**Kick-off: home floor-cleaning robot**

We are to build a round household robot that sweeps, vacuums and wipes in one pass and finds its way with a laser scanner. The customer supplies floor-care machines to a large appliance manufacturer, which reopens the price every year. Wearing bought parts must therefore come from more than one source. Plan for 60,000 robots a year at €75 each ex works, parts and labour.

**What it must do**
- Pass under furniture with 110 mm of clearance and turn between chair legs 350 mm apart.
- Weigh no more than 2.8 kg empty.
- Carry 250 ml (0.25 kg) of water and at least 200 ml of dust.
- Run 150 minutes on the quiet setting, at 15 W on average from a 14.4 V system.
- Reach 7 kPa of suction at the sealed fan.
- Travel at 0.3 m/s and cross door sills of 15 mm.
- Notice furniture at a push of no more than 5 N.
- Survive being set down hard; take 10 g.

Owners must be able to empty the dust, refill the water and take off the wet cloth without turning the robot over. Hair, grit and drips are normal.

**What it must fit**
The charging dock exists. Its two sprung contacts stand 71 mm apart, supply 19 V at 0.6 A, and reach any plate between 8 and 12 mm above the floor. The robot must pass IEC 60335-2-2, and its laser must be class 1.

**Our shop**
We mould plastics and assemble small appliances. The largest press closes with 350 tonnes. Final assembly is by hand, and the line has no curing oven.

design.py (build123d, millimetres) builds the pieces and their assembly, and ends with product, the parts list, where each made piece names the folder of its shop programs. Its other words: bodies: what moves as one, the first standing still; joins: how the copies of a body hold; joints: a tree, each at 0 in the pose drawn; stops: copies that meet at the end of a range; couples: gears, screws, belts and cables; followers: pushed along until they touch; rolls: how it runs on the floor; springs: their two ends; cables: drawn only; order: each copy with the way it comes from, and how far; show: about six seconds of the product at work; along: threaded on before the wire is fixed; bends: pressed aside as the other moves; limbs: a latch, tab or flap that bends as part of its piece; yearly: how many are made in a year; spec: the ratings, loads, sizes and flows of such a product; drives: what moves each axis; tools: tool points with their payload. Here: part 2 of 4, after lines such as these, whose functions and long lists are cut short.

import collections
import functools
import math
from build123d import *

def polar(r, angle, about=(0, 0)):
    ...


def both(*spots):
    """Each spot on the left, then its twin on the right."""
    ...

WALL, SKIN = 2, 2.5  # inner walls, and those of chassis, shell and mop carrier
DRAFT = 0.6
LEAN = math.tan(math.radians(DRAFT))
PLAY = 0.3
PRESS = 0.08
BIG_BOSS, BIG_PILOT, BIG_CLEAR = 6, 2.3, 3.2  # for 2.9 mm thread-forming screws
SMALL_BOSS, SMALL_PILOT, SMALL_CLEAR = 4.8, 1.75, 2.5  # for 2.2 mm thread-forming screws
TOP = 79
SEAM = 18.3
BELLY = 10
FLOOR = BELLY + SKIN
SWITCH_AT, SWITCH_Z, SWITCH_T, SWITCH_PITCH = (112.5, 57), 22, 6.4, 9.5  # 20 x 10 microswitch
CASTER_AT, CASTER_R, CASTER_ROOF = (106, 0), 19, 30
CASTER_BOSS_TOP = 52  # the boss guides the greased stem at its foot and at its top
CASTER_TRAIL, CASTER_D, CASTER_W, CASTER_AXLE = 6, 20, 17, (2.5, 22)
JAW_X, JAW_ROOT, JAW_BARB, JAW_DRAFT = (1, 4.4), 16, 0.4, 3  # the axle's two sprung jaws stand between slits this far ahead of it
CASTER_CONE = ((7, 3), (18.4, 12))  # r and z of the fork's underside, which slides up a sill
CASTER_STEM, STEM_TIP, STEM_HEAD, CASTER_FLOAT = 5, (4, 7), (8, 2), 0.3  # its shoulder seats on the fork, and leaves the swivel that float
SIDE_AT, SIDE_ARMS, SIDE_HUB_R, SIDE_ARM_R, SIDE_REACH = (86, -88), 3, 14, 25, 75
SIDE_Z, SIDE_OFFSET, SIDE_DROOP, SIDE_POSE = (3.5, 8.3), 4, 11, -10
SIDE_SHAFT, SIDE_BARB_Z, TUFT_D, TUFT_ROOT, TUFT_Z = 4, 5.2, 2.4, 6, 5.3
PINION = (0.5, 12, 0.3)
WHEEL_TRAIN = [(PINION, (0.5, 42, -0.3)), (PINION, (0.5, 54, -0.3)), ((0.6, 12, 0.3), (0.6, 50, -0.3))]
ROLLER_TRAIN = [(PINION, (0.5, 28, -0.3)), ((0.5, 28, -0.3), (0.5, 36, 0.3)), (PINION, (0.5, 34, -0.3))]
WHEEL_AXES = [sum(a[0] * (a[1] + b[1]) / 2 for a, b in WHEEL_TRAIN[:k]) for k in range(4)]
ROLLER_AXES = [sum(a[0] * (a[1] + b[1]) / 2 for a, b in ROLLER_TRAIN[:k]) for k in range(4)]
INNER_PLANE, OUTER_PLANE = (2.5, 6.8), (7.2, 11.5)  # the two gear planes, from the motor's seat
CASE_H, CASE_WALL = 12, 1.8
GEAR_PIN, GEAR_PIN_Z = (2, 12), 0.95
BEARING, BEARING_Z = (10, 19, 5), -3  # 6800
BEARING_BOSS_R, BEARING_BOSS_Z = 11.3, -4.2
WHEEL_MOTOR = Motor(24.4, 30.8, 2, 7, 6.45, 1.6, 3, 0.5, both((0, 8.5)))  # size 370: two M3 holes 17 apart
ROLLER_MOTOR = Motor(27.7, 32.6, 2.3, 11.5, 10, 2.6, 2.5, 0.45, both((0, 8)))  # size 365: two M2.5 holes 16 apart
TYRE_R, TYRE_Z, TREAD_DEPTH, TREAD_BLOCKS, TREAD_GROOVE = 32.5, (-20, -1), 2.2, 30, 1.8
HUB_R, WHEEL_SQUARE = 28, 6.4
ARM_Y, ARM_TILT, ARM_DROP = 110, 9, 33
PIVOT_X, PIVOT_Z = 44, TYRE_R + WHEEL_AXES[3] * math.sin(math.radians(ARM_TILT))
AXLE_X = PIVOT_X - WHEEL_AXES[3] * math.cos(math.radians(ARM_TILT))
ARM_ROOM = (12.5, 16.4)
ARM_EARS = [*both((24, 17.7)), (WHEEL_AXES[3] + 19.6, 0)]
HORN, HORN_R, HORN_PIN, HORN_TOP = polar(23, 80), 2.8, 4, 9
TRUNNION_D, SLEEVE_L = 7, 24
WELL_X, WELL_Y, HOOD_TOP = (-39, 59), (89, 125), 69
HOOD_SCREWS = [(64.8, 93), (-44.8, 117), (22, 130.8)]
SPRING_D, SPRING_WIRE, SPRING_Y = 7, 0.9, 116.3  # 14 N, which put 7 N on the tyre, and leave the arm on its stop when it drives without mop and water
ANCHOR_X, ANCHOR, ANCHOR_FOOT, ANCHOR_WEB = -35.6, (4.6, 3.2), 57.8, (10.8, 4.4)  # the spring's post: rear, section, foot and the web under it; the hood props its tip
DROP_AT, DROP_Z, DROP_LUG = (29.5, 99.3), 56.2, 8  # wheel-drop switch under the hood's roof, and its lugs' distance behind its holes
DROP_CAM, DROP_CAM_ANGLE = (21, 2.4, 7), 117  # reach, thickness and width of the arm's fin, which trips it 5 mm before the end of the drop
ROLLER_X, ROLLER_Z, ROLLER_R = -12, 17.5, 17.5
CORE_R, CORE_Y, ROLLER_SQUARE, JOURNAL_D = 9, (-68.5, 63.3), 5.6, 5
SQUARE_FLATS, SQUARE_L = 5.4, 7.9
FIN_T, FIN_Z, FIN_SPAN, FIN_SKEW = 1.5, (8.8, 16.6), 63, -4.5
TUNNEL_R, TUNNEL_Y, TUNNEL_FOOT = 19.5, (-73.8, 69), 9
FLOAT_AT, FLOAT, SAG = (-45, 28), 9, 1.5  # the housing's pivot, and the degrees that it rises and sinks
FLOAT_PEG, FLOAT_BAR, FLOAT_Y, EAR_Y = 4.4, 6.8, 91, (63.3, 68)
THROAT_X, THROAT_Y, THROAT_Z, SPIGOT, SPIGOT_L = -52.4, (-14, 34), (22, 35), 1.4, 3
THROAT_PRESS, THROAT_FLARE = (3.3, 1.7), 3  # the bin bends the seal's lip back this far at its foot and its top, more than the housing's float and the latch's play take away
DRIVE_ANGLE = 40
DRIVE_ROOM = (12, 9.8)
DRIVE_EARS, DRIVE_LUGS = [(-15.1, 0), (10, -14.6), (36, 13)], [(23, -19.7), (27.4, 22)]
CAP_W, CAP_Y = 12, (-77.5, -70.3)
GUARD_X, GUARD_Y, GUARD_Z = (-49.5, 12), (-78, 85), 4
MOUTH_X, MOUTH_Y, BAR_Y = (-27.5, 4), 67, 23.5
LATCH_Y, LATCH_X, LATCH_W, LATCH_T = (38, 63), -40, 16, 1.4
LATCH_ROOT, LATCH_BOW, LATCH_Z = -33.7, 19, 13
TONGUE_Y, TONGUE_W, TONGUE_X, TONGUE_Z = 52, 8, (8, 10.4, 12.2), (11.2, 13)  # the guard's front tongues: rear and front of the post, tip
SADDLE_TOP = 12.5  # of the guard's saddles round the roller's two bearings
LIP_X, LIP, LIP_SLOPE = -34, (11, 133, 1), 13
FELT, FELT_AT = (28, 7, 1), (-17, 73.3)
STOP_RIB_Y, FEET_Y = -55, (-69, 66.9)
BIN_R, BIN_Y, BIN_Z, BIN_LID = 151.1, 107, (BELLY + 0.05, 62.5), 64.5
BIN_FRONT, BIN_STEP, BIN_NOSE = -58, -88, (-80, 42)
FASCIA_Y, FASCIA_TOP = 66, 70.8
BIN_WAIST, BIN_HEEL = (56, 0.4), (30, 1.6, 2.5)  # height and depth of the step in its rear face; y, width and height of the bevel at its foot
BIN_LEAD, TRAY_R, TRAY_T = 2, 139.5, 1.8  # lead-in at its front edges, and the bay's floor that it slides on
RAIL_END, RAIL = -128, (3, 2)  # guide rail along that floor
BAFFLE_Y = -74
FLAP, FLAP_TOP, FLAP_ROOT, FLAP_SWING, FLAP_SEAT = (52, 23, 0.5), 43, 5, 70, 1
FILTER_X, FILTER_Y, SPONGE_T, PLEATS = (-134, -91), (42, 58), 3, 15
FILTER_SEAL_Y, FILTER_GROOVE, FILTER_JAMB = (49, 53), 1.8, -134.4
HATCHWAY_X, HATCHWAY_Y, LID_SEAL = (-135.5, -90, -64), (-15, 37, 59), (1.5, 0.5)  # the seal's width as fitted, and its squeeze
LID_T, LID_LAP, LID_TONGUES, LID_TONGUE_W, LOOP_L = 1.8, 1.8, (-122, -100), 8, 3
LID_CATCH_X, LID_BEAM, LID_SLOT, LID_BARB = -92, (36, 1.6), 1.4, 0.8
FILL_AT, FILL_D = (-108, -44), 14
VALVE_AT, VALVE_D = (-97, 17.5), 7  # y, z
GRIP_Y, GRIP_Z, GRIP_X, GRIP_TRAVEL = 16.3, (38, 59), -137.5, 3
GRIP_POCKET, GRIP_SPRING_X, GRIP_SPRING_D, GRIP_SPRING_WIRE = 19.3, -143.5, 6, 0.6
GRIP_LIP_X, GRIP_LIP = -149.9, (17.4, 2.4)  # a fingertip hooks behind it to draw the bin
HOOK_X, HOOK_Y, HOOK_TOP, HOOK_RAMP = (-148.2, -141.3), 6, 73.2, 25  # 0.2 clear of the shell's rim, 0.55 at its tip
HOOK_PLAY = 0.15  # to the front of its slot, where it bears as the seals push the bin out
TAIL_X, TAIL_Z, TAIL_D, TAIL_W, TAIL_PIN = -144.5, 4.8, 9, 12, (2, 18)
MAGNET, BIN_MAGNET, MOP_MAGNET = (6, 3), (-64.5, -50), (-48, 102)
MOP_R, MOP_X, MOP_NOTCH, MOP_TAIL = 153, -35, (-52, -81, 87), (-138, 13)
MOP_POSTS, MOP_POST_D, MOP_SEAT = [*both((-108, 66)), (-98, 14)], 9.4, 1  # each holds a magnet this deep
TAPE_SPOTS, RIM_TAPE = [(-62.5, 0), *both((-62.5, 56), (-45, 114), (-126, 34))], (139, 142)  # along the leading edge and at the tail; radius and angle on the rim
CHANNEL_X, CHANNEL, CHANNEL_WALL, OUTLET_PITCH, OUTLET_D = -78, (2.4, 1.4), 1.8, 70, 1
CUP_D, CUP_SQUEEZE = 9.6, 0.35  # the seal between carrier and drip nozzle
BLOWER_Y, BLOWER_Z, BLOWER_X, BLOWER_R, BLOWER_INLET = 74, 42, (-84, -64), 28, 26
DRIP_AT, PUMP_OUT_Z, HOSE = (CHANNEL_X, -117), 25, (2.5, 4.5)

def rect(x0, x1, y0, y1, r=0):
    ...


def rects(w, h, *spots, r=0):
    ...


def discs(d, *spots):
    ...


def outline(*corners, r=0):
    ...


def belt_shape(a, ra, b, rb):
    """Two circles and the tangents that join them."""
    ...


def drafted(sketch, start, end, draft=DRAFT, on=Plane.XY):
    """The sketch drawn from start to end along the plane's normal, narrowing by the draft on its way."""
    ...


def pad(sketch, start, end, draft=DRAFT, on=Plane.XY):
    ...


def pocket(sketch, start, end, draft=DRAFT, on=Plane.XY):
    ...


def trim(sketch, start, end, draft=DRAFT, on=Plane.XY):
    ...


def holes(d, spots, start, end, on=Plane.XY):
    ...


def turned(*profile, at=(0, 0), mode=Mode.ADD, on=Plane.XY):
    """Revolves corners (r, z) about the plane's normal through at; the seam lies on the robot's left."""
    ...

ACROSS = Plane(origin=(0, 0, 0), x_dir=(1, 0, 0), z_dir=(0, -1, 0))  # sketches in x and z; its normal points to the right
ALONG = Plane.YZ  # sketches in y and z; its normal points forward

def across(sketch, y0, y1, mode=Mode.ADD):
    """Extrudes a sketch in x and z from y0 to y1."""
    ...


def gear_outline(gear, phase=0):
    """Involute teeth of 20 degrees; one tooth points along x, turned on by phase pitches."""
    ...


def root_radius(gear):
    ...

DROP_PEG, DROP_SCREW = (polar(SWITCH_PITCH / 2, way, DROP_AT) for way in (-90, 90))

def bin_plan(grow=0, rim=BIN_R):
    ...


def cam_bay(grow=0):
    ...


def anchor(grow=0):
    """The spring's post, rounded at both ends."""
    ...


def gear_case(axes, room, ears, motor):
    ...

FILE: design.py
def gear_cover(axes, room, ears):
    (small, large), end = room, (axes[3], 0)
    pins = [(x, 0) for x in axes[1:3]]
    pad(belt_shape((0, 0), small + CASE_WALL - 0.1, end, large + CASE_WALL - 0.1) + discs(SMALL_BOSS + 0.2, *ears), CASE_H, CASE_H + WALL, 0)
    pad(discs(4.4, *pins), CASE_H, OUTER_PLANE[1] + 0.15, 0)
    pad((discs(2 * small) - discs(2 * small - 2.6)) & rect(-20, -3, -20, 20), CASE_H, CASE_H - 1.5, 0)  # locating lip
    holes(GEAR_PIN[0] + 0.04, pins, OUTER_PLANE[1], GEAR_PIN_Z + GEAR_PIN[1] + 0.1)
    holes(SMALL_CLEAR, ears, CASE_H, CASE_H + WALL)


def cored_gear(gear, phase, plane, hub_r):
    """A wheel with its rim and hub joined by a web in the middle."""
    pad(gear_outline(gear, phase), *plane, 0)
    for face, way in zip(plane, (1, -1)):
        pocket(discs(2 * root_radius(gear) - 2.8) - discs(2 * hub_r), face, face + way * 1.3, 0)


def step_gear(wheel, phase, pinion, plane):
    """A wheel in one plane, and its pinion in the other."""
    with BuildPart() as gear:
        cored_gear(wheel, phase, plane, root_radius(pinion) + 1.5)
        pad(gear_outline(pinion), *((plane[1], OUTER_PLANE[1]) if plane == INNER_PLANE else (INNER_PLANE[0], plane[0])), 0)
        holes(GEAR_PIN[0] + 0.12, [(0, 0)], 0, CASE_H)
    return gear.part


def motor_pinion(motor):
    """Its bore takes the shaft's knurl, whose teeth stand 0.1 proud and are left undrawn"""
    with BuildPart() as pinion:
        pad(gear_outline(PINION), 0, INNER_PLANE[1] - INNER_PLANE[0], 0)
        holes(motor.shaft - 0.02, [(0, 0)], 0, 5)
    return pinion.part


def make_motor_pinion():
    return motor_pinion(WHEEL_MOTOR)


def make_roller_pinion():
    return motor_pinion(ROLLER_MOTOR)


def make_first_gear():
    return step_gear(WHEEL_TRAIN[0][1], 0.5, WHEEL_TRAIN[1][0], INNER_PLANE)


def make_second_gear():
    return step_gear(WHEEL_TRAIN[1][1], 0.5, WHEEL_TRAIN[2][0], OUTER_PLANE)


def make_wheel_gear():
    with BuildPart() as gear:
        cored_gear(WHEEL_TRAIN[2][1], 0.5, INNER_PLANE, 6)
        pad(discs(12), INNER_PLANE[0], WALL, 0)
        pad(discs(BEARING[0] + 0.04), WALL, BEARING_Z + 0.1, 0)
        pad(rects(WHEEL_SQUARE, WHEEL_SQUARE, r=0.6), BEARING_Z + 0.1, TYRE_Z[0] + 5)
        pad(discs(8.6), INNER_PLANE[1], OUTER_PLANE[1] + 0.2)
        pocket(discs(5.6), OUTER_PLANE[1] + 0.2, BEARING_Z + 2)
        holes(BIG_PILOT, [(0, 0)], TYRE_Z[0], 0)
    return gear.part


def make_roller_idler():
    with BuildPart() as gear:
        cored_gear(ROLLER_TRAIN[0][1], 0.5, OUTER_PLANE, 2.5)
        pad(discs(5), OUTER_PLANE[0], INNER_PLANE[0])
        holes(GEAR_PIN[0] + 0.12, [(0, 0)], 0, CASE_H)
    return gear.part


def make_roller_step_gear():
    return step_gear(ROLLER_TRAIN[1][1], 0, ROLLER_TRAIN[2][0], OUTER_PLANE)


def make_roller_gear():
    with BuildPart() as gear:
        pad(gear_outline(ROLLER_TRAIN[2][1], 0.5), *INNER_PLANE, 0)
        pocket(discs(12.4) - discs(4.4), INNER_PLANE[1], INNER_PLANE[1] - 2, 0)
        pad(discs(12), INNER_PLANE[0], WALL, 0)
        pad(discs(BEARING[0] + 0.04), WALL, BEARING_BOSS_Z, 0)
        pad(discs(3), INNER_PLANE[1], CASE_H + 0.8)
        pocket(rects(ROLLER_SQUARE + 0.4, ROLLER_SQUARE + 0.4, r=0.7), BEARING_BOSS_Z, INNER_PLANE[0])
    return gear.part


def make_drive_case():
    with BuildPart() as case:
        pad(Sketch() + [belt_shape(spot, 3, (spot[0], spot[1] / 2), 4.5) for spot in DRIVE_LUGS], 0, WALL, 0)
        gear_case(ROLLER_AXES, DRIVE_ROOM, DRIVE_EARS, ROLLER_MOTOR)
        holes(SMALL_CLEAR, DRIVE_LUGS, 0, WALL)
    return case.part


def make_drive_cover():
    with BuildPart() as cover:
        gear_cover(ROLLER_AXES, DRIVE_ROOM, DRIVE_EARS)
        holes(3.1, [(ROLLER_AXES[3], 0)], CASE_H, CASE_H + 1.05)
    return cover.part


# Wheel modules


def make_arm_case():
    """Serves left and right: of its two horns the upper takes the spring, the lower ends the drop; the upper fin presses the drop switch."""
    reach, thick, wide = DROP_CAM
    with BuildPart() as case:
        pad(Sketch() + [belt_shape(polar(reach - thick / 2, angle), thick / 2, polar(ARM_ROOM[0], angle), thick / 2 + 0.3) for angle in (DROP_CAM_ANGLE, -DROP_CAM_ANGLE)], 0, -wide)
        pad(Sketch() + [belt_shape(spot, HORN_R, (0.4 * spot[0], 0.4 * spot[1]), 6) for spot in both(HORN)], 0, 2.6, 0)
        pad(discs(2 * (ARM_ROOM[0] + CASE_WALL)), 0, -SLEEVE_L)
        pad(rects(2.4, 4, *both((0, ARM_ROOM[0] + 2))), 0, WELL_Y[0] - ARM_Y + 0.1)
        pocket(discs(WHEEL_MOTOR.d + 0.8), -SLEEVE_L, 0)
        pad(discs(HORN_PIN, *both(HORN)), 2.6, HORN_TOP)
        gear_case(WHEEL_AXES, ARM_ROOM, ARM_EARS, WHEEL_MOTOR)
    return case.part


def make_arm_cover():
    top = CASE_H + WALL
    with BuildPart() as cover:
        gear_cover(WHEEL_AXES, ARM_ROOM, ARM_EARS)
        pocket(discs(5.4, *ARM_EARS), top, CASE_H + 1, 0)
        pad(discs(5.4, (WHEEL_AXES[3], 0)), CASE_H, CASE_H - 4)  # the wheel gear's outer journal
        pocket(discs(2.6, (WHEEL_AXES[3], 0)), top, CASE_H - 2.5)
        pad(discs(11), top, WELL_Y[1] - ARM_Y + 0.1, 0)
        pad(discs(TRUNNION_D), top, top + 3, 0)
        pocket(discs(3.6), top + 3, top - 0.4)
    return cover.part


RIM_MIDDLE = sum(TYRE_Z) / 2
RIM = [(HUB_R - 0.1, TYRE_Z[0]), (HUB_R, RIM_MIDDLE - 1), (HUB_R + 0.8, RIM_MIDDLE - 0.7), (HUB_R + 0.8, RIM_MIDDLE + 0.7), (HUB_R, RIM_MIDDLE + 1), (HUB_R - 0.1, TYRE_Z[1])]


def make_wheel_hub():
    low, high = TYRE_Z
    with BuildPart() as hub:
        turned((0, low + 3), (3.3, low + 3), (3.4, low), (HUB_R - 5, low), (HUB_R - 4.6, low + 0.5), (HUB_R - 3.9, low + 0.5), (HUB_R - 3.5, low), *RIM,
               (HUB_R - 1.8, high), (HUB_R - 2, low + WALL), (4, low + WALL), (4, low + 5), (0, low + 5))
        pad(discs(11.4), low + WALL, BEARING_Z)
        holes(6.6, [(0, 0)], low, low + 3)
        for k in range(6):
            pad(Rot(0, 0, 60 * k) * rect(5, HUB_R - 1.5, -0.7, 0.7), low + WALL, low + 9)
        pocket(rects(WHEEL_SQUARE + 0.12, WHEEL_SQUARE + 0.12, r=0.5), BEARING_Z, low + 5)
        holes(BIG_CLEAR, [(0, 0)], low, low + 5)
    return hub.part


def make_tyre():
    base = TYRE_R - TREAD_DEPTH
    with BuildPart() as tyre:
        rib = [(base, RIM_MIDDLE + TREAD_GROOVE / 2), (TYRE_R - 0.8, RIM_MIDDLE + TREAD_GROOVE / 2), (TYRE_R - 0.8, RIM_MIDDLE - TREAD_GROOVE / 2), (base, RIM_MIDDLE - TREAD_GROOVE / 2)]
        turned(*RIM, (base - 0.1, TYRE_Z[1]), *rib, (base - 0.1, TYRE_Z[0]))
        for row, (face, way) in enumerate(zip(TYRE_Z, (-1, 1))):
            block = outline((base - 1, -2.5), (TYRE_R - 0.05, -1.8), (TYRE_R - 0.05, 1.8), (base - 1, 2.5))
            pad(Sketch() + [Rot(0, 0, (k + row / 2) * 360 / TREAD_BLOCKS + ARM_TILT) * block for k in range(TREAD_BLOCKS)], RIM_MIDDLE + way * TREAD_GROOVE / 2, face)
    return tyre.part


@functools.cache
def make_left_hood():
    """Caps the arm's trunnions and one peg of the brush housing, stops the arm under the robot's weight, and carries the drop switch."""
    (x0, x1), (y0, y1), roof, seat = WELL_X, WELL_Y, HOOD_TOP - WALL, DROP_Z + SWITCH_T
    with BuildPart() as hood:
        pad(rect(x0 - WALL - PLAY, x1 + WALL + PLAY, y0 - WALL - PLAY, y1 + WALL + PLAY, 3), PIVOT_Z, HOOD_TOP)
        pad(discs(8.4, *HOOD_SCREWS) + rect(FLOAT_AT[0] - 3, x0, y0 - WALL, FLOAT_Y + 1) + cam_bay(1.4), PIVOT_Z, PIVOT_Z + WALL, 0)
        pad(rect(FLOAT_AT[0] - 2, FLOAT_AT[0] + 2, y0 - WALL, FLOAT_Y - 0.1), PIVOT_Z, FLOAT_AT[1] + FLOAT_PEG / 2 + 0.2)
        pocket(rect(x0 - PLAY, x1 + PLAY + 0.1, y0 - PLAY, y1 + PLAY, 1.2), PIVOT_Z, roof)
        pad(rects(2.6, 5.5, (AXLE_X, y1 - 2)), roof, TYRE_R + ARM_ROOM[1] + CASE_WALL + 0.07)
        pad(discs(SMALL_BOSS, DROP_SCREW), HOOD_TOP, HOOD_TOP + 2.4)
        pad(discs(SMALL_BOSS, DROP_SCREW) + discs(3.8, DROP_PEG), roof, seat)
        pad(discs(2.2, DROP_PEG), seat, seat - 3, 1)
        pocket(discs(SMALL_PILOT + 0.06, DROP_SCREW), seat, seat + 7.6, 0.52)
        pocket(rects(3.6, 12.5, (DROP_AT[0] - DROP_LUG, DROP_AT[1] - 3.6), r=1), roof, HOOD_TOP, 0)  # for the switch's lead
        pocket(anchor(0.05), roof, HOOD_TOP, 0)
        across(discs(2 * (ARM_ROOM[0] + CASE_WALL), (PIVOT_X, PIVOT_Z)), y0 - 3, y0 + 1, Mode.SUBTRACT)
        across(discs(TRUNNION_D + PLAY, (PIVOT_X, PIVOT_Z)), y1 - 1, y1 + 3, Mode.SUBTRACT)
        holes(BIG_CLEAR, HOOD_SCREWS, PIVOT_Z, PIVOT_Z + WALL)
    return hood.part


def make_right_hood():
    with BuildPart() as hood:
        add(make_left_hood())
        mirror(about=Plane.XZ, mode=Mode.REPLACE)
    return hood.part


def coil(d, wire, length):
    with BuildPart() as spring:
        pad(discs(d) - discs(d - 2 * wire), 0, length, 0)
    return spring.part


def arm_plane(side):
    return Plane((PIVOT_X, side * ARM_Y, PIVOT_Z), (-math.cos(math.radians(ARM_TILT)), 0, -math.sin(math.radians(ARM_TILT))), (0, side, 0))


HORN_AT = arm_plane(1).from_local_coords((*HORN, SPRING_Y - ARM_Y))
SPRING_ENDS = (ANCHOR_X - SPRING_WIRE / 2, HORN_AT.X + HORN_PIN / 2 + SPRING_WIRE / 2)
SPRING_LENGTH = SPRING_ENDS[1] - SPRING_ENDS[0]


def make_suspension_spring():
    """Its two hooks stand crosswise: one goes over the chassis's post, the other over the pin of the arm's horn."""
    eye, middle = SPRING_D - 2 * SPRING_WIRE, (SPRING_D - SPRING_WIRE) / 2
    with BuildPart() as spring:
        add(coil(SPRING_D, SPRING_WIRE, SPRING_LENGTH))
        holes(eye - 0.02, [(0, middle)], -SPRING_D, SPRING_D, ACROSS)
        holes(eye - 0.02, [(0, SPRING_LENGTH - middle)], -SPRING_D, SPRING_D, ALONG)
    return spring.part


# Caster and rear roller


@functools.cache
def caster_room():
    """The hollow in the fork's bowl, round the roller's pocket and the stem's boss."""
    with BuildPart() as room:
        turned((0, 8.8), (10.6, 8.8), (CASTER_R - 2.4, 13.5), (CASTER_R - 1.8, 27), (0, 27))
        pocket(rect(-25, CASTER_D / 2 - CASTER_TRAIL + 2.8, -CASTER_W / 2 - 2.6, CASTER_W / 2 + 2.6, 2), 8, CASTER_D + 2.6)
        pocket(rects(6.4, 2 * CASTER_R, (-CASTER_TRAIL, 0)), 8, CASTER_D / 2 + 3.2)
    return room.part


def caster_pocket():
    return drafted(rect(-CASTER_TRAIL - CASTER_D / 2 - 0.8, CASTER_D / 2 - CASTER_TRAIL + 0.9, -CASTER_W / 2 - 0.35, CASTER_W / 2 + 0.35, 4.5), 2, CASTER_D + 0.8)


def axle_slot():
    """The axle snaps into it from below, so that the roller can be prised out and cleaned."""
    x, z, r = -CASTER_TRAIL, CASTER_D / 2, CASTER_AXLE[0] / 2
    seat, neck = r + 0.02, r - JAW_BARB
    section = discs(2 * seat, (x, z)) + outline((x - seat, z), (x - seat, z - 1.2), (x - r - 0.8, 2), (x + r + 0.8, 2), (x + neck, z - 1.2), (x + neck, z))
    return drafted(section, -CASTER_AXLE[1] / 2 - 0.2, CASTER_AXLE[1] / 2 + 0.2, 0, ACROSS)


def jaw_windows(low):
    """A window over each barb parts the jaw from the axle's seat."""
    return drafted(rects(2.4, 4.6, *both((JAW_X[0] - CASTER_TRAIL, CASTER_W / 2 + 1.7))), CASTER_D + 3, low, JAW_DRAFT)


def jaw_sides():
    """These slits part the jaws from the bowl."""
    rear, front = JAW_X[0] - 0.5 - CASTER_TRAIL, JAW_X[1] - CASTER_TRAIL
    return drafted(rects(front - rear, 1.8, *both(((rear + front) / 2, CASTER_AXLE[1] / 2 + 0.7))), CASTER_D + 3, 2)


def jaw_backs():
    """The jaws spring back into these slits."""
    return drafted(rects(2.6, 5.2, *both((JAW_X[1] - CASTER_TRAIL, CASTER_W / 2 + 0.8))), 2, JAW_ROOT, JAW_DRAFT)


def make_caster_fork():
    (flat, low), (rim, high) = CASTER_CONE
    with BuildPart() as fork:
        turned((0, low), *CASTER_CONE, (CASTER_R, 26), (0, 26))
        add(caster_room(), mode=Mode.SUBTRACT)
        turned((0, CASTER_D + 2), (4.1, CASTER_D + 2), (4, CASTER_ROOF - 0.7), (3.3, CASTER_ROOF), (0, CASTER_ROOF))  # the stem's boss ends in a narrow thrust ring
        add(caster_pocket() + axle_slot(), mode=Mode.SUBTRACT)
        add(jaw_windows(CASTER_D / 2) + jaw_sides() + jaw_backs(), mode=Mode.SUBTRACT)
        with BuildPart(mode=Mode.PRIVATE) as grooves:  # for hair
            turned((0, 0), (0, low + 0.8), (flat, low + 0.8), (rim - 1, high), (rim + 3, high), (rim + 3, 0))
            trim(rects(20, 1.6, (14.4, -5.5), (14.4, 0), (14.4, 5.5)), 0, high)
        add(grooves.part, mode=Mode.SUBTRACT)
        holes(STEM_TIP[0] - PRESS, [(0, 0)], CASTER_ROOF, CASTER_D + 2)
    return fork.part


def stem_profile():
    r, tip, head, shoulder = CASTER_STEM / 2, STEM_TIP[0] / 2, STEM_HEAD[0] / 2, CASTER_ROOF - CASTER_BOSS_TOP - CASTER_FLOAT
    end = shoulder - STEM_TIP[1]
    return [(0, end), (tip - 0.4, end), (tip, end + 0.7), (tip, shoulder), (r, shoulder), (r, 0), (head, 0), (head, STEM_HEAD[1] - 0.6), (head - 0.6, STEM_HEAD[1]), (0, STEM_HEAD[1])]


def make_caster_stem():
    """z = 0 under its head. Its plain shank turns in the chassis; the knurl on its tip is left undrawn"""
    with BuildPart() as pin:
        turned(*stem_profile())
    return pin.part


def barrel(d, width, crown, bore):
    with BuildPart() as roller:
        with BuildSketch(Plane.XZ):
            with BuildLine():
                ThreePointArc((d / 2 - crown, -width / 2), (d / 2, 0), (d / 2 - crown, width / 2))
                mouth = bore / 2 + LEAN * width / 2
                Polyline((d / 2 - crown, width / 2), (mouth, width / 2), (bore / 2, 0), (mouth, -width / 2), (d / 2 - crown, -width / 2))
            make_face()
        revolve(axis=Axis.Z)
    return roller.part


def make_caster_roller():
    with BuildPart() as roller:
        add(barrel(CASTER_D, CASTER_W, 2.6, CASTER_AXLE[0] + 0.2))
        for way in (1, -1):
            turned((2.9, way * 9), (3.1, way), (6.2, way), (6.4, way * 9), mode=Mode.SUBTRACT)
    return roller.part


def make_rear_roller():
    return barrel(TAIL_D, TAIL_W, 0.8, TAIL_PIN[0] + 0.2)


# Side brush

TUFT_PLACES = [Rot(0, 0, k * 360 / SIDE_ARMS) * Pos(SIDE_ARM_R, SIDE_OFFSET, TUFT_Z) * Rot(0, 90 + SIDE_DROOP, 0) for k in range(SIDE_ARMS)]


def side_brush(drilled):
    low, high = SIDE_Z
    with BuildPart() as hub:
        turned((0, low), (SIDE_HUB_R - 5, low), (SIDE_HUB_R - 0.2, low + 1.8), (SIDE_HUB_R, high), (0, high))
        for k in range(SIDE_ARMS):
            pad(Rot(0, 0, k * 360 / SIDE_ARMS) * outline((7, SIDE_OFFSET - 3.4), (SIDE_ARM_R, SIDE_OFFSET - 2.3), (SIDE_ARM_R, SIDE_OFFSET + 2.3), (7, SIDE_OFFSET + 2.3)), high, low, 2)
        turned((4.2, high + 1), (4.3, low + 1.8), (SIDE_HUB_R - 5, low + 1.8), (SIDE_HUB_R - 2, low + 3), (SIDE_HUB_R - 1.8, high + 1), mode=Mode.SUBTRACT)
        pocket(rects(SIDE_SHAFT + 0.15, SIDE_SHAFT + 0.15), high, low, 0)
        holes(6.2, [(0, 0)], low, SIDE_BARB_Z)
        for place in TUFT_PLACES * drilled:
            holes(TUFT_D, [(0, 0)], -TUFT_ROOT - 1, 2, Plane(place))
    return hub.part


def make_side_brush():
    return side_brush(True)


def make_bristle_tuft():
    """A bundle of nylon bristles, bent as they lie on the floor, and drawn as seven strands"""
    knee = (TUFT_Z - 0.5) / math.sin(math.radians(SIDE_DROOP))
    with BuildPart() as tuft:
        pad(discs(TUFT_D + 0.09), -TUFT_ROOT, 4, 0)
        for k in range(-3, 4):
            way = [(0, 0), (0, knee - 3), polar(SIDE_REACH - SIDE_ARM_R - knee - 0.2 * abs(k), 90 + SIDE_DROOP, (0, knee - 3))]
            half = 0.45 - 0.04 * (k % 2)
            strand = outline(*[(x + half, z) for x, z in way], *[(x - half, z) for x, z in way[::-1]])
            add(Location((0, 0.22 * k, 3), (-2.6 * k, 0, 0)) * drafted(strand, -0.4, 0.4, 0, ACROSS)[0])
    return tuft.part


# Main brush

DRIVE_PLANE = Plane((ROLLER_X + ROLLER_AXES[3] * math.sin(math.radians(DRIVE_ANGLE)), TUNNEL_Y[1], ROLLER_Z + ROLLER_AXES[3] * math.cos(math.radians(DRIVE_ANGLE))),
                    (-math.sin(math.radians(DRIVE_ANGLE)), 0, -math.cos(math.radians(DRIVE_ANGLE))), (0, 1, 0))
LUG_SPOTS = [(p.X, p.Z) for p in (DRIVE_PLANE.from_local_coords(spot) for spot in DRIVE_LUGS)]
LATCH_MIDDLE = sum(LATCH_Y) / 2
TUNNEL_FRONT = ROLLER_X + TUNNEL_R + CASE_WALL
FOOT_Z = FLOOR + (TUNNEL_FRONT + 8.5 - FLOAT_AT[0]) * math.sin(math.radians(SAG))
CATCH_CHEEK = LATCH_W / 2 + 1.4
TONGUE_BAR = (TONGUE_X[1] + PLAY, TONGUE_X[2] + 0.7, TUNNEL_FOOT + 0.5, TONGUE_Z[0] - 0.1)  # x and z from and to: the tongue lies on it, and the post stops against it


def arch(r, foot=TUNNEL_FOOT):
    """An arch over the roller's axis, on legs that spread by the draft."""
    return belt_shape((ROLLER_X, ROLLER_Z), r, (ROLLER_X, ROLLER_Z - 50), r + 50 * LEAN) & rect(-60, 40, foot, 60)

@functools.cache
def tunnel_room():
    """The roller's chamber, with the slots for its two bearings."""
    with BuildPart() as room:
        across(arch(TUNNEL_R, 0), -90, 90)
        trim(rect(-60, 40, TUNNEL_Y[0] + CASE_WALL - 0.1, TUNNEL_Y[1] - CASE_WALL), 0, 50)
        across(arch(BEARING_BOSS_R + 0.1, 0), 60, TUNNEL_Y[1] + 1)
        across(arch(CAP_W / 2 + 0.1, 0), TUNNEL_Y[0] - 1, -60)
    return room.part


def throat(grow=0):
    return rect(THROAT_Y[0] - grow, THROAT_Y[1] + grow, THROAT_Z[0] - grow, THROAT_Z[1] + grow, 1.5 + grow / 2)


def ear():
    """Carries a pivot peg behind the tunnel."""
    return belt_shape(FLOAT_AT, 3.6, (ROLLER_X - 12, ROLLER_Z + 6), 10.5)


def ear_width(side):
    return drafted(rect(-60, 0, side * EAR_Y[0], side * EAR_Y[1]), TUNNEL_FOOT, 40)[0]


def tongue_notches():
    """The guard's two posts stand in them."""
    return drafted(rects(6, TONGUE_W + 0.7, *both((TONGUE_BAR[0] - 3, TONGUE_Y))), TUNNEL_FOOT - 1, TONGUE_Z[1] + 0.5)


def make_brush_housing():
    with BuildPart() as housing:
        across(arch(TUNNEL_R + CASE_WALL), -90, 90)
        trim(rect(-60, 40, TUNNEL_Y[0] - 0.2, TUNNEL_Y[1]), TUNNEL_FOOT, 50)
        pad(rect(THROAT_X + SPIGOT_L, ROLLER_X - 6, THROAT_Y[0] - WALL, THROAT_Y[1] + WALL), THROAT_Z[0] - CASE_WALL, THROAT_Z[1] + CASE_WALL)
        pad(rect(ROLLER_X - TUNNEL_R - 2.3, ROLLER_X - TUNNEL_R, THROAT_Y[0] - WALL, THROAT_Y[1] + WALL), THROAT_Z[0] - CASE_WALL, TUNNEL_FOOT)
        pad(throat(SPIGOT), THROAT_X, THROAT_X + SPIGOT_L + 1, 0, ALONG)
        # Pivot pegs on their ears, feet that end its sag on the chassis, bosses for the drive, and the guard's catches
        for side in (1, -1):
            add(drafted(ear(), -side * 60, -side * 70, 0, ACROSS)[0] & ear_width(side))
            (x, z), half, end = FLOAT_AT, FLOAT_BAR / 2, WELL_Y[0] - WALL - 0.5
            across(discs(FLOAT_PEG, FLOAT_AT), side * (end - 1), side * FLOAT_Y)
            for way in (1, -1):  # a bar of H section reaches out to the peg
                pad(rect(x - half, x + half, side * (EAR_Y[1] - 1), side * end), z, z + way * half)
                pocket(rect(x - half + 1.9, x + half - 1.9, side * (EAR_Y[1] - 0.6), side * (end - 2)), z + way * 5, z + way)
            cheeks = [side * (LATCH_MIDDLE + way * CATCH_CHEEK) for way in (1, -1)]
            pad(rect(LATCH_X - 3.2, LATCH_X - PLAY, *cheeks), LATCH_Z - WALL, LATCH_Z, 0)
            pad(rects(11, 2, *[(LATCH_X + 2.3, y) for y in cheeks]), LATCH_Z - WALL, LATCH_Z + 4)
        pad(rects(10, 4, *[(TUNNEL_FRONT + 3.5, y) for y in FEET_Y]), FOOT_Z, FOOT_Z + 3, 0)
        for x, z in LUG_SPOTS:
            across(belt_shape((x, z), 2.6, (x - 3, z), 2.6) if z < ROLLER_Z else belt_shape((x, z), 2.6, (x, z - 5), 2.7), TUNNEL_Y[1] - 10, TUNNEL_Y[1])
        # Bars for the guard's tongues, each between two cheeks
        rear, front, low, high = TONGUE_BAR
        for y in (TONGUE_Y, -TONGUE_Y):
            across(outline((rear, high), (rear + 0.5, low), (front, low), (front, high)), y - TONGUE_W / 2 - 1, y + TONGUE_W / 2 + 1)
            for way in (1, -1):
                across(outline((TUNNEL_FRONT - 1, low), (front, low), (front, high + 1), (TUNNEL_FRONT - 1, high + 4)), y + way * (TONGUE_W / 2 + 0.35), y + way * (TONGUE_W / 2 + 2.2))
        add([tunnel_room(), *tongue_notches()], mode=Mode.SUBTRACT)
        pocket(throat(), THROAT_X, ROLLER_X, 0.5, ALONG)
        across(discs(SMALL_PILOT, *LUG_SPOTS), TUNNEL_Y[1] - 8.6, TUNNEL_Y[1], Mode.SUBTRACT)
    return housing.part


def guard_section(inset=0):
    (x0, x1), z = GUARD_X, GUARD_Z + inset
    return outline((x0 + inset, TUNNEL_FOOT + inset), (x0 + inset, 6.5 + inset * 0.9), (-38, z), (3 - inset / 4, z), (x1 - inset, 7 + inset * 0.8), (x1 - inset, TUNNEL_FOOT + inset))


def guard_bar(thick=1.7):
    """A cross bar, bowed under the roller."""
    low = [(MOUTH_X[0] - 1, GUARD_Z + 1), (ROLLER_X, 1.3), (MOUTH_X[1] + 1, GUARD_Z + 1.4)]
    with BuildSketch() as sketch:
        with BuildLine():
            ThreePointArc(*low)
            ThreePointArc(*[(x, z + thick) for x, z in low])
            for x, z in low[::2]:
                Line((x, z), (x, z + thick))
        make_face()
    return sketch.sketch


def latch_section():
    """A U spring. A finger pushes its free leg forward, and so takes its barb off the housing's catch."""
    rear, front, t, z = LATCH_X, LATCH_ROOT, LATCH_T, LATCH_Z + 0.1
    middle, r, tip, foot = (rear + front) / 2 - 0.05, (front - rear) / 2 - 0.1, GUARD_Z + 0.6, GUARD_Z + 0.5
    with BuildSketch() as sketch:
        with BuildLine():
            Polyline((middle + r - t, LATCH_BOW), (front - t, foot), (front + 0.7, foot), (front + 0.7, TUNNEL_FOOT), (front, TUNNEL_FOOT), (middle + r, LATCH_BOW))
            Polyline((middle - r, LATCH_BOW), (rear, z + 2.5), (rear - 1.1, z + 0.5), (rear - 1.1, z), (rear - 0.1, z), (rear, tip), (rear + t - 0.1, tip), (middle - r + t, LATCH_BOW))
            for bow in (r, r - t):
                ThreePointArc((middle + bow, LATCH_BOW), (middle, LATCH_BOW + bow), (middle - bow, LATCH_BOW))
        make_face()
    return sketch.sketch


def latch_wide(sketch, side):
    """A section in x and z, as wide as a latch."""
    return drafted(sketch, -90, 90, 0, ACROSS)[0] & drafted(rect(-60, 0, side * (LATCH_MIDDLE - LATCH_W / 2), side * (LATCH_MIDDLE + LATCH_W / 2)), -1, 30)[0]


def make_brush_guard():
    (rear, front, tip), (low, high) = TONGUE_X, TONGUE_Z
    (x0, x1), (y0, y1) = (ROLLER_X - TUNNEL_R - 0.1, ROLLER_X + TUNNEL_R + 0.1), (TUNNEL_Y[0] + CASE_WALL - 0.1, TUNNEL_Y[1] - CASE_WALL)
    with BuildPart() as guard:
        across(guard_section(), *GUARD_Y)
        trim(rect(-60, 40, *GUARD_Y), TUNNEL_FOOT, 0)
        add(drafted(guard_section(1.7), -90, 90, 0, ACROSS)[0] & drafted(rect(-60, 40, GUARD_Y[0] + 1.6, GUARD_Y[1] - 1.6), 12, 0)[0], mode=Mode.SUBTRACT)
        # A rib all round seals against the housing's rim, and rises round the drive's bearing boss; the idle bearing's cap lies in a saddle
        with BuildPart(mode=Mode.PRIVATE) as ribs:
            pad(rect(x0 - CASE_WALL, GUARD_X[1] - 1, y0 - CASE_WALL, y1 + CASE_WALL - 0.2) - rect(x0, x1, y0, y1), TUNNEL_FOOT, GUARD_Z, 0)
            pad(rects(1.6, y0 - GUARD_Y[0] - 1.5, *[(ROLLER_X + way * 4, (y0 + GUARD_Y[0] + 0.5) / 2) for way in (1, -1)]), TUNNEL_FOOT, GUARD_Z, 0)
            across(guard_section(0.85), -90, 90, Mode.INTERSECT)
        add(ribs.part)
        pad(rect(ROLLER_X - BEARING_BOSS_R + 0.1, ROLLER_X + BEARING_BOSS_R - 0.1, y1, y1 + CASE_WALL - 0.2), TUNNEL_FOOT, SADDLE_TOP, 0.6)
        across(discs(2 * BEARING_BOSS_R + PLAY, (ROLLER_X, ROLLER_Z)), y1 - 1, y1 + 3, Mode.SUBTRACT)
        pad(rects(1.8, 3.2, *[(ROLLER_X + way * (CAP_W / 2 + 1.2), GUARD_Y[0] + 1.9) for way in (1, -1)]), GUARD_Z + 1, SADDLE_TOP)
        pocket(rect(*MOUTH_X, -MOUTH_Y, MOUTH_Y, 1), 0, TUNNEL_FOOT, 0)
        seat = GUARD_Z - (MOUTH_X[0] - LIP_X) * math.tan(math.radians(LIP_SLOPE))
        across(outline((LIP_X, GUARD_Z), (MOUTH_X[0], seat), (MOUTH_X[0], GUARD_Z)), -LIP[1] / 2, LIP[1] / 2)  # seat of the rubber lip
        for side in (1, -1):
            across(guard_bar(), side * BAR_Y - 0.9, side * BAR_Y + 0.9)
            pocket(rect(GUARD_X[0] - 1, LATCH_ROOT - LATCH_T - 0.2, side * LATCH_Y[0], side * LATCH_Y[1]), 0, TUNNEL_FOOT, 0)  # finger room
            add(latch_wide(latch_section(), side))
            # A square tongue at the front: it is hooked in first, and the guard then swung up
            y = side * TONGUE_Y
            pocket(rect(front, GUARD_X[1] + 1, y - TONGUE_W / 2 - 0.2, y + TONGUE_W / 2 + 0.2), 0, TUNNEL_FOOT)
            post = outline((rear, TUNNEL_FOOT), (front, TUNNEL_FOOT), (front, low), (tip, low), (tip, high - 0.7), (tip - 0.7, high), (rear + 0.1, high))
            add(drafted(post, -90, 90, 0, ACROSS)[0] & drafted(rects(20, TONGUE_W, (front, y)), TUNNEL_FOOT, high)[0])
    return guard.part


def make_guard_lip():
    """The dustpan that the roller sweeps onto."""
    with BuildPart() as lip:
        pad(rect(0, LIP[0], -LIP[1] / 2, LIP[1] / 2, 0.6), 0, -LIP[2], 0)
    return lip.part


def make_felt_pad():
    with BuildPart() as felt:
        pad(rects(*FELT[:2], r=1), 0, FELT[2], 0)
    return felt.part


FIN_ANGLE = math.degrees(math.atan2(2 * FIN_SKEW, FIN_SPAN))


def chevron(width):
    """The V along which a pair of fins stands; its ends lead, and sweep the dirt to the middle."""
    middle = [(-FIN_SKEW, -FIN_SPAN), (FIN_SKEW, 0), (-FIN_SKEW, FIN_SPAN)]
    return outline(*[(x + width / 2, y) for x, y in middle], *[(x - width / 2, y) for x, y in middle[::-1]])


def core_bore():
    return drafted(discs(14.6), -CORE_Y[0], WALL - CORE_Y[1], 0.55, ACROSS)


def make_roller_core():
    """About its own axis, which lies along y."""
    with BuildPart() as core:
        across(discs(2 * CORE_R), *CORE_Y)
        for way in (1, -1):
            on = Plane.XY.rotated((0, 90 - 90 * way, 0))
            pad(chevron(FIN_T + 3), 4, FIN_Z[0] + 2.2, 0.6, on)
            pocket(chevron(FIN_T + 0.1), FIN_Z[0] + 3, FIN_Z[0], 0, on)
        add(core_bore(), mode=Mode.SUBTRACT)
        # The drive's square bears with its flats; only its tip is tapered, so that the roller tilts out
        stations = ((0, ROLLER_SQUARE + 0.06), (SQUARE_FLATS, ROLLER_SQUARE - 0.06), (SQUARE_L, ROLLER_SQUARE - 1.2))
        add(Solid.make_loft([(ACROSS.offset(-CORE_Y[1] - out) * rects(side, side, r=0.6)).wire() for out, side in stations], ruled=True))
        pocket(discs(2.4), -CORE_Y[1] - SQUARE_L, -CORE_Y[1] - 0.8, 0.6, ACROSS)
    return core.part


def make_roller_plug():
    """z runs from the core's end into the core."""
    with BuildPart() as plug:
        turned((0, -7.5), (JOURNAL_D / 2 - 0.4, -7.5), (JOURNAL_D / 2, -7), (JOURNAL_D / 2, -1.6), (CORE_R + 1.5, -1.6), (CORE_R + 1.5, 0), (7.34, 0), (7.27, 7), (6.9, 8),
               (5.8, 8), (5.6, 0.4), (1.3, 0.4), (1.1, -5.5), (0, -5.5))
    return plug.part


def make_roller_fin():
    length, high, notch = FIN_SPAN / math.cos(math.radians(FIN_ANGLE)) - 1.4, FIN_Z[1] - FIN_Z[0], BAR_Y - 0.4
    with BuildPart() as fin:
        pad(outline((0, 0), (length, 0), (length, high), (notch + 2.2, high), (notch + 2.2, 4.8), (notch - 2.2, 4.8), (notch - 2.2, high), (0, high), r=0.6), -FIN_T / 2, FIN_T / 2, 0)
    return fin.part


def make_bristle_strip():
    """A V row of nylon tufts on a backing that lies on the core."""
    with BuildPart() as strip:
        across((discs(2 * CORE_R + 1.6) - discs(2 * CORE_R)) & outline((0, 0), polar(20, -32), polar(20, 32)), -FIN_SPAN, FIN_SPAN)
        rows = [y for y in [3.6 * k for k in range(-17, 18)] if abs(abs(y) - BAR_Y) > 3]
        with Locations(*[Rot(0, 90 + 44 * abs(y) / FIN_SPAN - 22, 0) * Pos(0, y, CORE_R + 0.3) for y in rows]):
            Cone(0.9, 1.6, ROLLER_R - CORE_R - 0.4, rotation=(0, 0, 45), align=(Align.CENTER, Align.CENTER, Align.MIN))
    return strip.part


def make_bearing_cap():
    """The roller's idle bearing, with a hair shield."""
    y0, y1 = CAP_Y
    with BuildPart() as cap:
        pad(arch(CAP_W / 2), -y1 + 1.4, -y0, 0.6, ACROSS)
        across(discs(16.6, (ROLLER_X, ROLLER_Z)), y1 - 1.4, y1)
        across(discs(JOURNAL_D + 0.2, (ROLLER_X, ROLLER_Z)), y0 + 1.2, y1, Mode.SUBTRACT)
        pocket(rects(8, 2.4, (ROLLER_X, TUNNEL_FOOT + 2.9)), -y0, -y1 + 1.6, 0.6, ACROSS)
    return cap.part


def funnel(grow):
    """The seal's sleeve on the housing's spigot, and its lip, which flares toward the bin."""
    middle, high = sum(THROAT_Z) / 2, THROAT_Z[1] - THROAT_Z[0] + 2 * (SPIGOT + THROAT_FLARE)
    lean = math.degrees(math.atan2(THROAT_PRESS[0] - THROAT_PRESS[1], high)) + DRAFT
    lip = Pos(bin_wall_x(BIN_FRONT, middle) - sum(THROAT_PRESS) / 2, 0, middle) * Rot(0, lean, 0) * Pos(0, 0, -middle) * Location(ALONG)
    stations = [(ALONG.offset(THROAT_X + SPIGOT_L - 0.2), 0), (ALONG.offset(THROAT_X), 0), (lip, THROAT_FLARE)]
    return Solid.make_loft([(place * throat(SPIGOT + grow + flare)).wire() for place, flare in stations], ruled=True)


def make_throat_seal():
    """Drawn as moulded: the bin bends its thin lip outward."""
    with BuildPart() as seal:
        add(funnel(0.8))
        add(funnel(-0.25), mode=Mode.SUBTRACT)
    return seal.part


# Bin, tank and mop

BIN_FLOOR = BIN_Z[0] + SKIN
BIN_PARTITION = 1.6
BIN_FACES = [(BIN_FRONT, *BIN_NOSE), (BIN_STEP, -BIN_Y, BIN_NOSE[0] - 3), (BIN_STEP, BIN_NOSE[1] + 3, BIN_Y)]  # those that lead as it goes in: x, and y from and to
CLASP_Z = (BIN_Z[0] - MOP_SEAT, BIN_Z[0] - MOP_SEAT + MAGNET[1] + 0.1)  # undersides of the mop's magnets and of the bin's


def bin_wall_x(x, z):
    """A front wall of the bin at that height, where it has leant back by its draft."""
    return x - LEAN * (BIN_Z[1] - z)


@functools.cache
def bin_rooms():
    """Water tank on the right, dust chamber in the middle, clean air on the left, and the latch's pocket."""
    inner, wall_y = bin_plan(-WALL, BIN_R - WALL), GRIP_POCKET + BIN_PARTITION
    with BuildPart() as rooms:
        pad(inner & rect(-170, 0, -120, -wall_y), BIN_Z[1], BIN_FLOOR)
        pad(inner & outline((GRIP_X + 2, -GRIP_POCKET), (0, -GRIP_POCKET), (0, 120), (-170, 120), (-170, wall_y), (GRIP_X + 2, wall_y), r=1.5), BIN_Z[1], BIN_FLOOR)
        pocket(rect(bin_wall_x(BIN_FRONT - WALL - FLAP_SEAT, BIN_FLOOR), BIN_FRONT, -GRIP_POCKET - 1, BIN_NOSE[1]), BIN_FLOOR, FLAP_TOP + 1)  # the inlet flap's seat
        pad(inner & rect(-170, GRIP_X + 0.4, -GRIP_POCKET, GRIP_POCKET), BIN_Z[1], BIN_FLOOR)
        pad(rect(-170, -145, -GRIP_Y - PLAY - 0.1, GRIP_Y + PLAY + 0.1), BIN_Z[1], GRIP_Z[0] - GRIP_TRAVEL)
    return rooms.part


@functools.cache
def make_bin():
    with BuildPart() as tub:
        pad(bin_plan(), BIN_Z[1], BIN_Z[0])
        (waist, step), (heel_y, heel_w, heel_h), foot = BIN_WAIST, BIN_HEEL, BIN_R - BIN_WAIST[1] - LEAN * (BIN_Z[1] - BIN_Z[0])
        turned((foot, BIN_Z[0]), (160, BIN_Z[0]), (160, waist + 2), (BIN_R, waist + 2), (BIN_R - step - LEAN * (BIN_Z[1] - waist), waist), mode=Mode.SUBTRACT)
        with BuildPart(mode=Mode.PRIVATE) as heel:
            turned((foot - heel_w, BIN_Z[0]), (160, BIN_Z[0]), (160, BIN_Z[0] + heel_h), (foot + 0.1, BIN_Z[0] + heel_h))
            pocket(rects(400, 2 * heel_y + 0.3), SEAM, 0)
        add(heel.part, mode=Mode.SUBTRACT)
        for x, y0, y1 in BIN_FACES:
            x = bin_wall_x(x, BIN_Z[0])
            across(outline((x - BIN_LEAD, BIN_Z[0]), (x + 1, BIN_Z[0]), (x + 1, BIN_Z[0] + BIN_LEAD + 1)), y0, y1, Mode.SUBTRACT)
        add(bin_rooms(), mode=Mode.SUBTRACT)
        # Groove for the bay's rail, with a flared mouth
        half, roof = RAIL[0] / 2 + 0.25, BELLY + RAIL[1] + PLAY
        pad(rect(RAIL_END - 3, BIN_FRONT - 2, -half - 3.4, half + 3.4), BIN_FLOOR, roof + WALL)
        pocket(outline((RAIL_END - 1, -half), (BIN_FRONT - 7, -half), (BIN_FRONT, -half - 1.8), (BIN_FRONT, half + 1.8), (BIN_FRONT - 7, half), (RAIL_END - 1, half)), BIN_Z[0], roof, 0)
        # Baffle in the tank, filter guides, spring peg and sockets for the mop's magnets
        pad(rect(-129.5, -108, BAFFLE_Y - 1.1, BAFFLE_Y + 1.1), BIN_FLOOR, BIN_Z[1] - 10)
        for y, x in ((FILTER_Y[0] - 1.25, -144), (FILTER_Y[1] + 1.25, -137.5)):
            pad(rect(x, FILTER_X[0] + 3, y - 1.15, y + 1.15) + rect(FILTER_X[1] - 3, BIN_STEP - 1, y - 1.15, y + 1.15), BIN_FLOOR, BIN_Z[1] - 1, 0.5)
        pad(rect(-141.1, FILTER_JAMB, FILTER_SEAL_Y[0] + 0.7, FILTER_SEAL_Y[1] - 0.7), BIN_FLOOR, BIN_Z[1])
        pad(discs(4.4, (GRIP_SPRING_X, 0)), BIN_FLOOR, BIN_FLOOR + 12, 2)
        pad(discs(MAGNET[0] + 4, *MOP_POSTS), BIN_FLOOR, BIN_FLOOR + 4.6)
        holes(MAGNET[0] + 0.1, MOP_POSTS, BIN_Z[0], CLASP_Z[1] + MAGNET[1])
        holes(MAGNET[0] + 0.5, MOP_POSTS, BIN_Z[0], CLASP_Z[1])
        # Lugs of the rear roller
        for side in (1, -1):
            across(belt_shape((TAIL_X, TAIL_Z), 2.8, (TAIL_X, 12), 4) & rect(-160, 0, 0, BIN_Z[0] + 1), side * (TAIL_W / 2 + PLAY), side * TAIL_PIN[1] / 2)
        across(discs(TAIL_PIN[0] - 0.02, (TAIL_X, TAIL_Z)), -12, 12, Mode.SUBTRACT)
        # Dirt inlet, air outlet and water port
        pocket(throat(), BIN_FRONT + 1, BIN_FRONT - 4, 0, ALONG)
        holes(BLOWER_INLET, [(BLOWER_Y, BLOWER_Z)], BIN_STEP + 1, BIN_STEP - 4, ALONG)
        holes(VALVE_D, [VALVE_AT], BIN_STEP + 1, BIN_STEP - 4, ALONG)
    return tub.part


def hatchway(grow=0):
    """The opening over dust chamber and filter."""
    (rear, step, front), (right, neck, left) = HATCHWAY_X, HATCHWAY_Y
    rear, right, step, front, neck, left = rear - grow, right - grow, step + grow, front + grow, neck + grow, left + grow
    return outline((rear, right), (front, right), (front, neck), (step, neck), (step, left), (rear, left), r=1.5)


LOOP_Y = HATCHWAY_Y[2] + LID_LAP + 0.4
BEAM_Y = HATCHWAY_Y[0] - LID_LAP - LID_SLOT - LID_BEAM[1]
LID_LOOPS = [*[(x, LOOP_Y, 1) for x in LID_TONGUES], (LID_CATCH_X, BEAM_Y - PLAY, -1)]  # x, y of the mouth, and the way it runs


def loop_tunnel(x):
    return rect(x - LID_TONGUE_W / 2 - PLAY, x + LID_TONGUE_W / 2 + PLAY, BIN_LID, BIN_LID + LID_T + 0.1)


def make_bin_top():
    with BuildPart() as top:
        pad(bin_plan(), BIN_Z[1], BIN_LID, 0)
        for x, y0, y1 in BIN_FACES:
            across(outline((x - BIN_LEAD, BIN_LID), (x, BIN_LID), (x, BIN_LID - 1)), y0, y1, Mode.SUBTRACT)
        # Loops for the dust lid's two tongues and its barb
        for x, y, way in LID_LOOPS:
            pad(rect(x - LID_TONGUE_W / 2 - 2.2, x + LID_TONGUE_W / 2 + 2.2, y, y + way * LOOP_L), BIN_LID, BIN_LID + 2 * LID_T + 0.1)
            across(loop_tunnel(x), y - way, y + way * (LOOP_L + 1), Mode.SUBTRACT)
        with BuildPart(mode=Mode.PRIVATE) as fascia:
            turned((BIN_R - WALL, BIN_LID), (BIN_R, BIN_LID), (BIN_R - 0.1, FASCIA_TOP), (BIN_R - WALL + 0.1, FASCIA_TOP))
            corner = -math.sqrt(BIN_R ** 2 - FASCIA_Y ** 2) + 0.6  # its ends are bevelled from here, to find the shell's notch
            ends = both((-170, FASCIA_Y), (corner, FASCIA_Y), (corner + 10, FASCIA_Y - 10))
            trim(outline(*ends[::2], *ends[::-2]), BIN_LID, FASCIA_TOP)
        add(fascia.part)
        pad(discs(2 * BIN_R) & rect(-170, HOOK_X[0] - PLAY, -GRIP_Y, GRIP_Y), BIN_Z[1], GRIP_Z[1])  # closes the notch over the latch
        tank = bin_plan(-WALL - 0.15, BIN_R - WALL - 0.15) & rect(-170, 0, -120, -GRIP_POCKET - BIN_PARTITION - 0.15)
        pad(tank, BIN_Z[1], BIN_Z[1] - 1.5, 0)  # locating lip of the weld round the tank
        pocket(bin_plan(-WALL - 1.5, BIN_R - WALL - 1.5) & rect(-170, 0, -120, -GRIP_POCKET - BIN_PARTITION - 1.5), BIN_Z[1] - 1.5, BIN_Z[1], 0)
        pad(discs(MAGNET[0] + 3, BIN_MAGNET), BIN_LID, BIN_LID + 2.4)
        holes(MAGNET[0] + 0.1, [BIN_MAGNET], BIN_LID + 3, BIN_LID - 0.6)
        pocket(hatchway(), BIN_LID, BIN_Z[1], 0)
        pocket(hatchway(0.5), BIN_LID, BIN_LID - 0.6, 45)
        pocket(rect(HOOK_X[0] - PLAY, HOOK_X[1] + HOOK_PLAY, -HOOK_Y - PLAY, HOOK_Y + PLAY), BIN_LID, BIN_Z[1], 0)
        holes(FILL_D, [FILL_AT], BIN_LID, BIN_Z[1])
    return top.part


def make_dust_lid():
    """Its rim carries the seal, and a cross rib presses on the filter's. Two tongues hook in on the left, and a barb on a sprung beam snaps in on the right:
    the beam's tab is pinched toward the finger rib to open it."""
    rib, top = rect(-150, 0, FILTER_SEAL_Y[0] + 0.8, FILTER_SEAL_Y[1] - 0.8), BIN_LID + LID_T
    x, half, (long, thick), tip = LID_CATCH_X, LID_TONGUE_W / 2, LID_BEAM, BEAM_Y - PLAY - LID_BARB
    with BuildPart() as lid:
        pad(hatchway(LID_LAP) & discs(2 * (BIN_R - WALL - PLAY)), BIN_LID, top, 0)
        pad(hatchway(-LID_SEAL[0]) - (hatchway(-LID_SEAL[0] - 1.4) - rib), BIN_LID, BIN_Z[1], 0)
        for at in LID_TONGUES:
            pad(outline((LOOP_Y - 1, BIN_LID), (LOOP_Y, BIN_LID), (LOOP_Y + LOOP_L, BIN_LID + 0.6), (LOOP_Y + LOOP_L, top), (LOOP_Y - 1, top)), at - half, at + half, 0, ALONG)
        pad(rect(x - long / 2 - 2.4, x + long / 2 + 2.4, BEAM_Y, HATCHWAY_Y[0], 1.5), BIN_LID, top, 0)
        pocket(rect(x - long / 2, x + long / 2, BEAM_Y + thick, BEAM_Y + thick + LID_SLOT, 0.6), BIN_LID, top, 0)
        pad(outline((BEAM_Y, BIN_LID), (BEAM_Y, top), (tip, top), (tip, top - 0.2)), x - half, x + half, 0, ALONG)
        pad(rect(x - 6, x + 6, BEAM_Y, BEAM_Y + thick) + rect(x - 10, x + 10, -6, -4, 0.8), top, FASCIA_TOP - 0.3, 1)
    return lid.part


def make_lid_seal():
    with BuildPart() as seal:
        pad(hatchway(LID_SEAL[1]) - hatchway(-LID_SEAL[0]), BIN_Z[1], BIN_LID, 0)
    return seal.part


def make_inlet_flap():
    """Glued along its upper edge, it lies on the dirt inlet until the air lifts it."""
    wide, high, thick = FLAP
    with BuildPart() as flap:
        pad(rect(-wide / 2, wide / 2, -high, 0, 1.5), 0, thick, 0)
    return flap.part


def make_fill_plug():
    """z = 0 on the tank's top; a bead catches under it, and the hole in the middle vents the tank."""
    r = FILL_D / 2
    with BuildPart() as plug:
        turned((0.7, 1.8), (r + 2.5, 1.8), (r + 2.5, 0), (r + 0.25, 0), (r + 0.25, -WALL - 0.1), (r + 0.65, -WALL - 0.5), (r - 0.5, -4), (r - 2, -4), (r - 2.1, 0), (0.7, 0))
        pad(rect(r + 1, r + 9, -3.5, 3.5, 1.5), 0.5, 1.8, 0)
    return plug.part


def grip_room():
    return drafted(rect(-GRIP_Y + 1.8, GRIP_Y - 1.8, GRIP_Z[0] + 1.8, GRIP_Z[1] - 1.8, 2.5), -153, GRIP_X - 1.6, 3, ALONG)


def grip_window():
    """The mould reaches through it to the back of the scoop's lip."""
    floor = GRIP_Z[0] + 1.8
    return drafted(rect(-GRIP_LIP[0] / 2 - PLAY, GRIP_LIP[0] / 2 + PLAY, floor - 0.1, floor + GRIP_LIP[1] + PLAY), GRIP_X + 1, GRIP_LIP_X, DRAFT, ALONG)


def make_bin_latch():
    """A finger scoop that is pressed down to draw its hook from behind the shell's rim."""
    low, high = GRIP_Z
    with BuildPart() as latch:
        pad(rect(-GRIP_Y, GRIP_Y, low, high + 6, 4) & rect(-20, 20, 0, high), -153, GRIP_X, DRAFT, ALONG)
        add(grip_room() + grip_window(), mode=Mode.SUBTRACT)
        pad(rect(-GRIP_LIP[0] / 2, GRIP_LIP[0] / 2, low + 1, low + 1.8 + GRIP_LIP[1]), GRIP_LIP_X, -153, DRAFT, ALONG)
        trim(discs(2 * BIN_R + 1.2), low, high, 0)
        for side in (1, -1):  # guide wings
            pad(rects(4, 1.8, *[(side * (GRIP_POCKET - 2.5), z) for z in (low + 6, high - 2)]), -147.2, GRIP_X, DRAFT, ALONG)
        # The hook: a plate, and three webs that make its ramp
        (rear, front), crest = HOOK_X, HOOK_X[0] + 0.95
        toe = HOOK_TOP - (front - crest) * math.tan(math.radians(HOOK_RAMP))
        hook = outline((rear, high - 1), (front, high - 1), (front, toe), (crest, HOOK_TOP), (rear + 0.35, HOOK_TOP), (rear, FASCIA_TOP + PLAY))
        add(drafted(hook, -GRIP_Y, GRIP_Y, 0, ACROSS)[0] & drafted(rect(-HOOK_Y, HOOK_Y, low, TOP), rear, GRIP_X, DRAFT, ALONG)[0])
        pocket(Sketch() + [rect(side * 0.8, side * (HOOK_Y - 1.6), high, TOP) for side in (1, -1)], front, rear + 2.4, DRAFT, ALONG)
        pad(discs(4, (GRIP_SPRING_X, 0)), low + 1, low - 4, 3)
    return latch.part


def make_latch_spring():
    return coil(GRIP_SPRING_D, GRIP_SPRING_WIRE, GRIP_Z[0] + 0.1 - BIN_FLOOR)


def mop_plan(inset=0):
    (x, right, left), (tail_x, tail_y) = MOP_NOTCH, MOP_TAIL
    front = MOP_X - inset
    with BuildSketch() as plan:
        Circle(MOP_R - inset)
        add(outline((-170, -170), (front, -170), (front, right - inset), (x - inset, right - inset), (x - inset, left + inset), (front, left + inset), (front, 170), (-170, 170)), mode=Mode.INTERSECT)
        add(outline((-170, -tail_y - 16 - inset), (tail_x + inset, -tail_y + 3 - inset), (tail_x + inset, tail_y - 3 + inset), (-170, tail_y + 16 + inset)), mode=Mode.SUBTRACT)
        fillet([v for v in plan.vertices() if abs(v.Y) > 120], 12 - inset)
        fillet([v for v in plan.vertices() if abs(v.Y) < 120 and v.X > -100], 3)
        fillet([v for v in plan.vertices() if abs(v.X - tail_x - inset) < 0.1], 10 + inset)
        fillet([v for v in plan.vertices() if v.X < tail_x and abs(math.hypot(v.X, v.Y) - MOP_R + inset) < 0.1], 6 - inset)
    return plan.sketch


OUTLETS = [(CHANNEL_X - 2 * (CHANNEL[0] + CHANNEL_WALL), (k - 1.5) * OUTLET_PITCH) for k in range(4)]
TAPE_PLACES = [Pos(*spot) for spot in TAPE_SPOTS] + [Rot(0, 0, side * RIM_TAPE[1]) * Pos(RIM_TAPE[0], 0) for side in (1, -1)]


def channels(grow=0):
    """From the drip nozzle to the middle, and then forked twice, so that the water has as far to go to each of the four outlets."""
    w, (first, last) = CHANNEL[0] / 2 + grow, (CHANNEL_X, OUTLETS[0][0])
    second = (first + last) / 2
    runs = [(first, first, DRIP_AT[1], 0), (second, first, 0, 0), (second, second, -OUTLET_PITCH, OUTLET_PITCH)]
    runs += [run for y in (OUTLET_PITCH, -OUTLET_PITCH) for run in ((last, second, y, y), (last, last, y - OUTLET_PITCH / 2, y + OUTLET_PITCH / 2))]
    return Sketch() + [rect(x0 - w, x1 + w, y0 - w, y1 + w) for x0, x1, y0, y1 in runs]


def channel_cover(grow=0):
    return channels(CHANNEL_WALL + grow) + discs(CUP_D + 2.6 + 2 * grow, DRIP_AT)
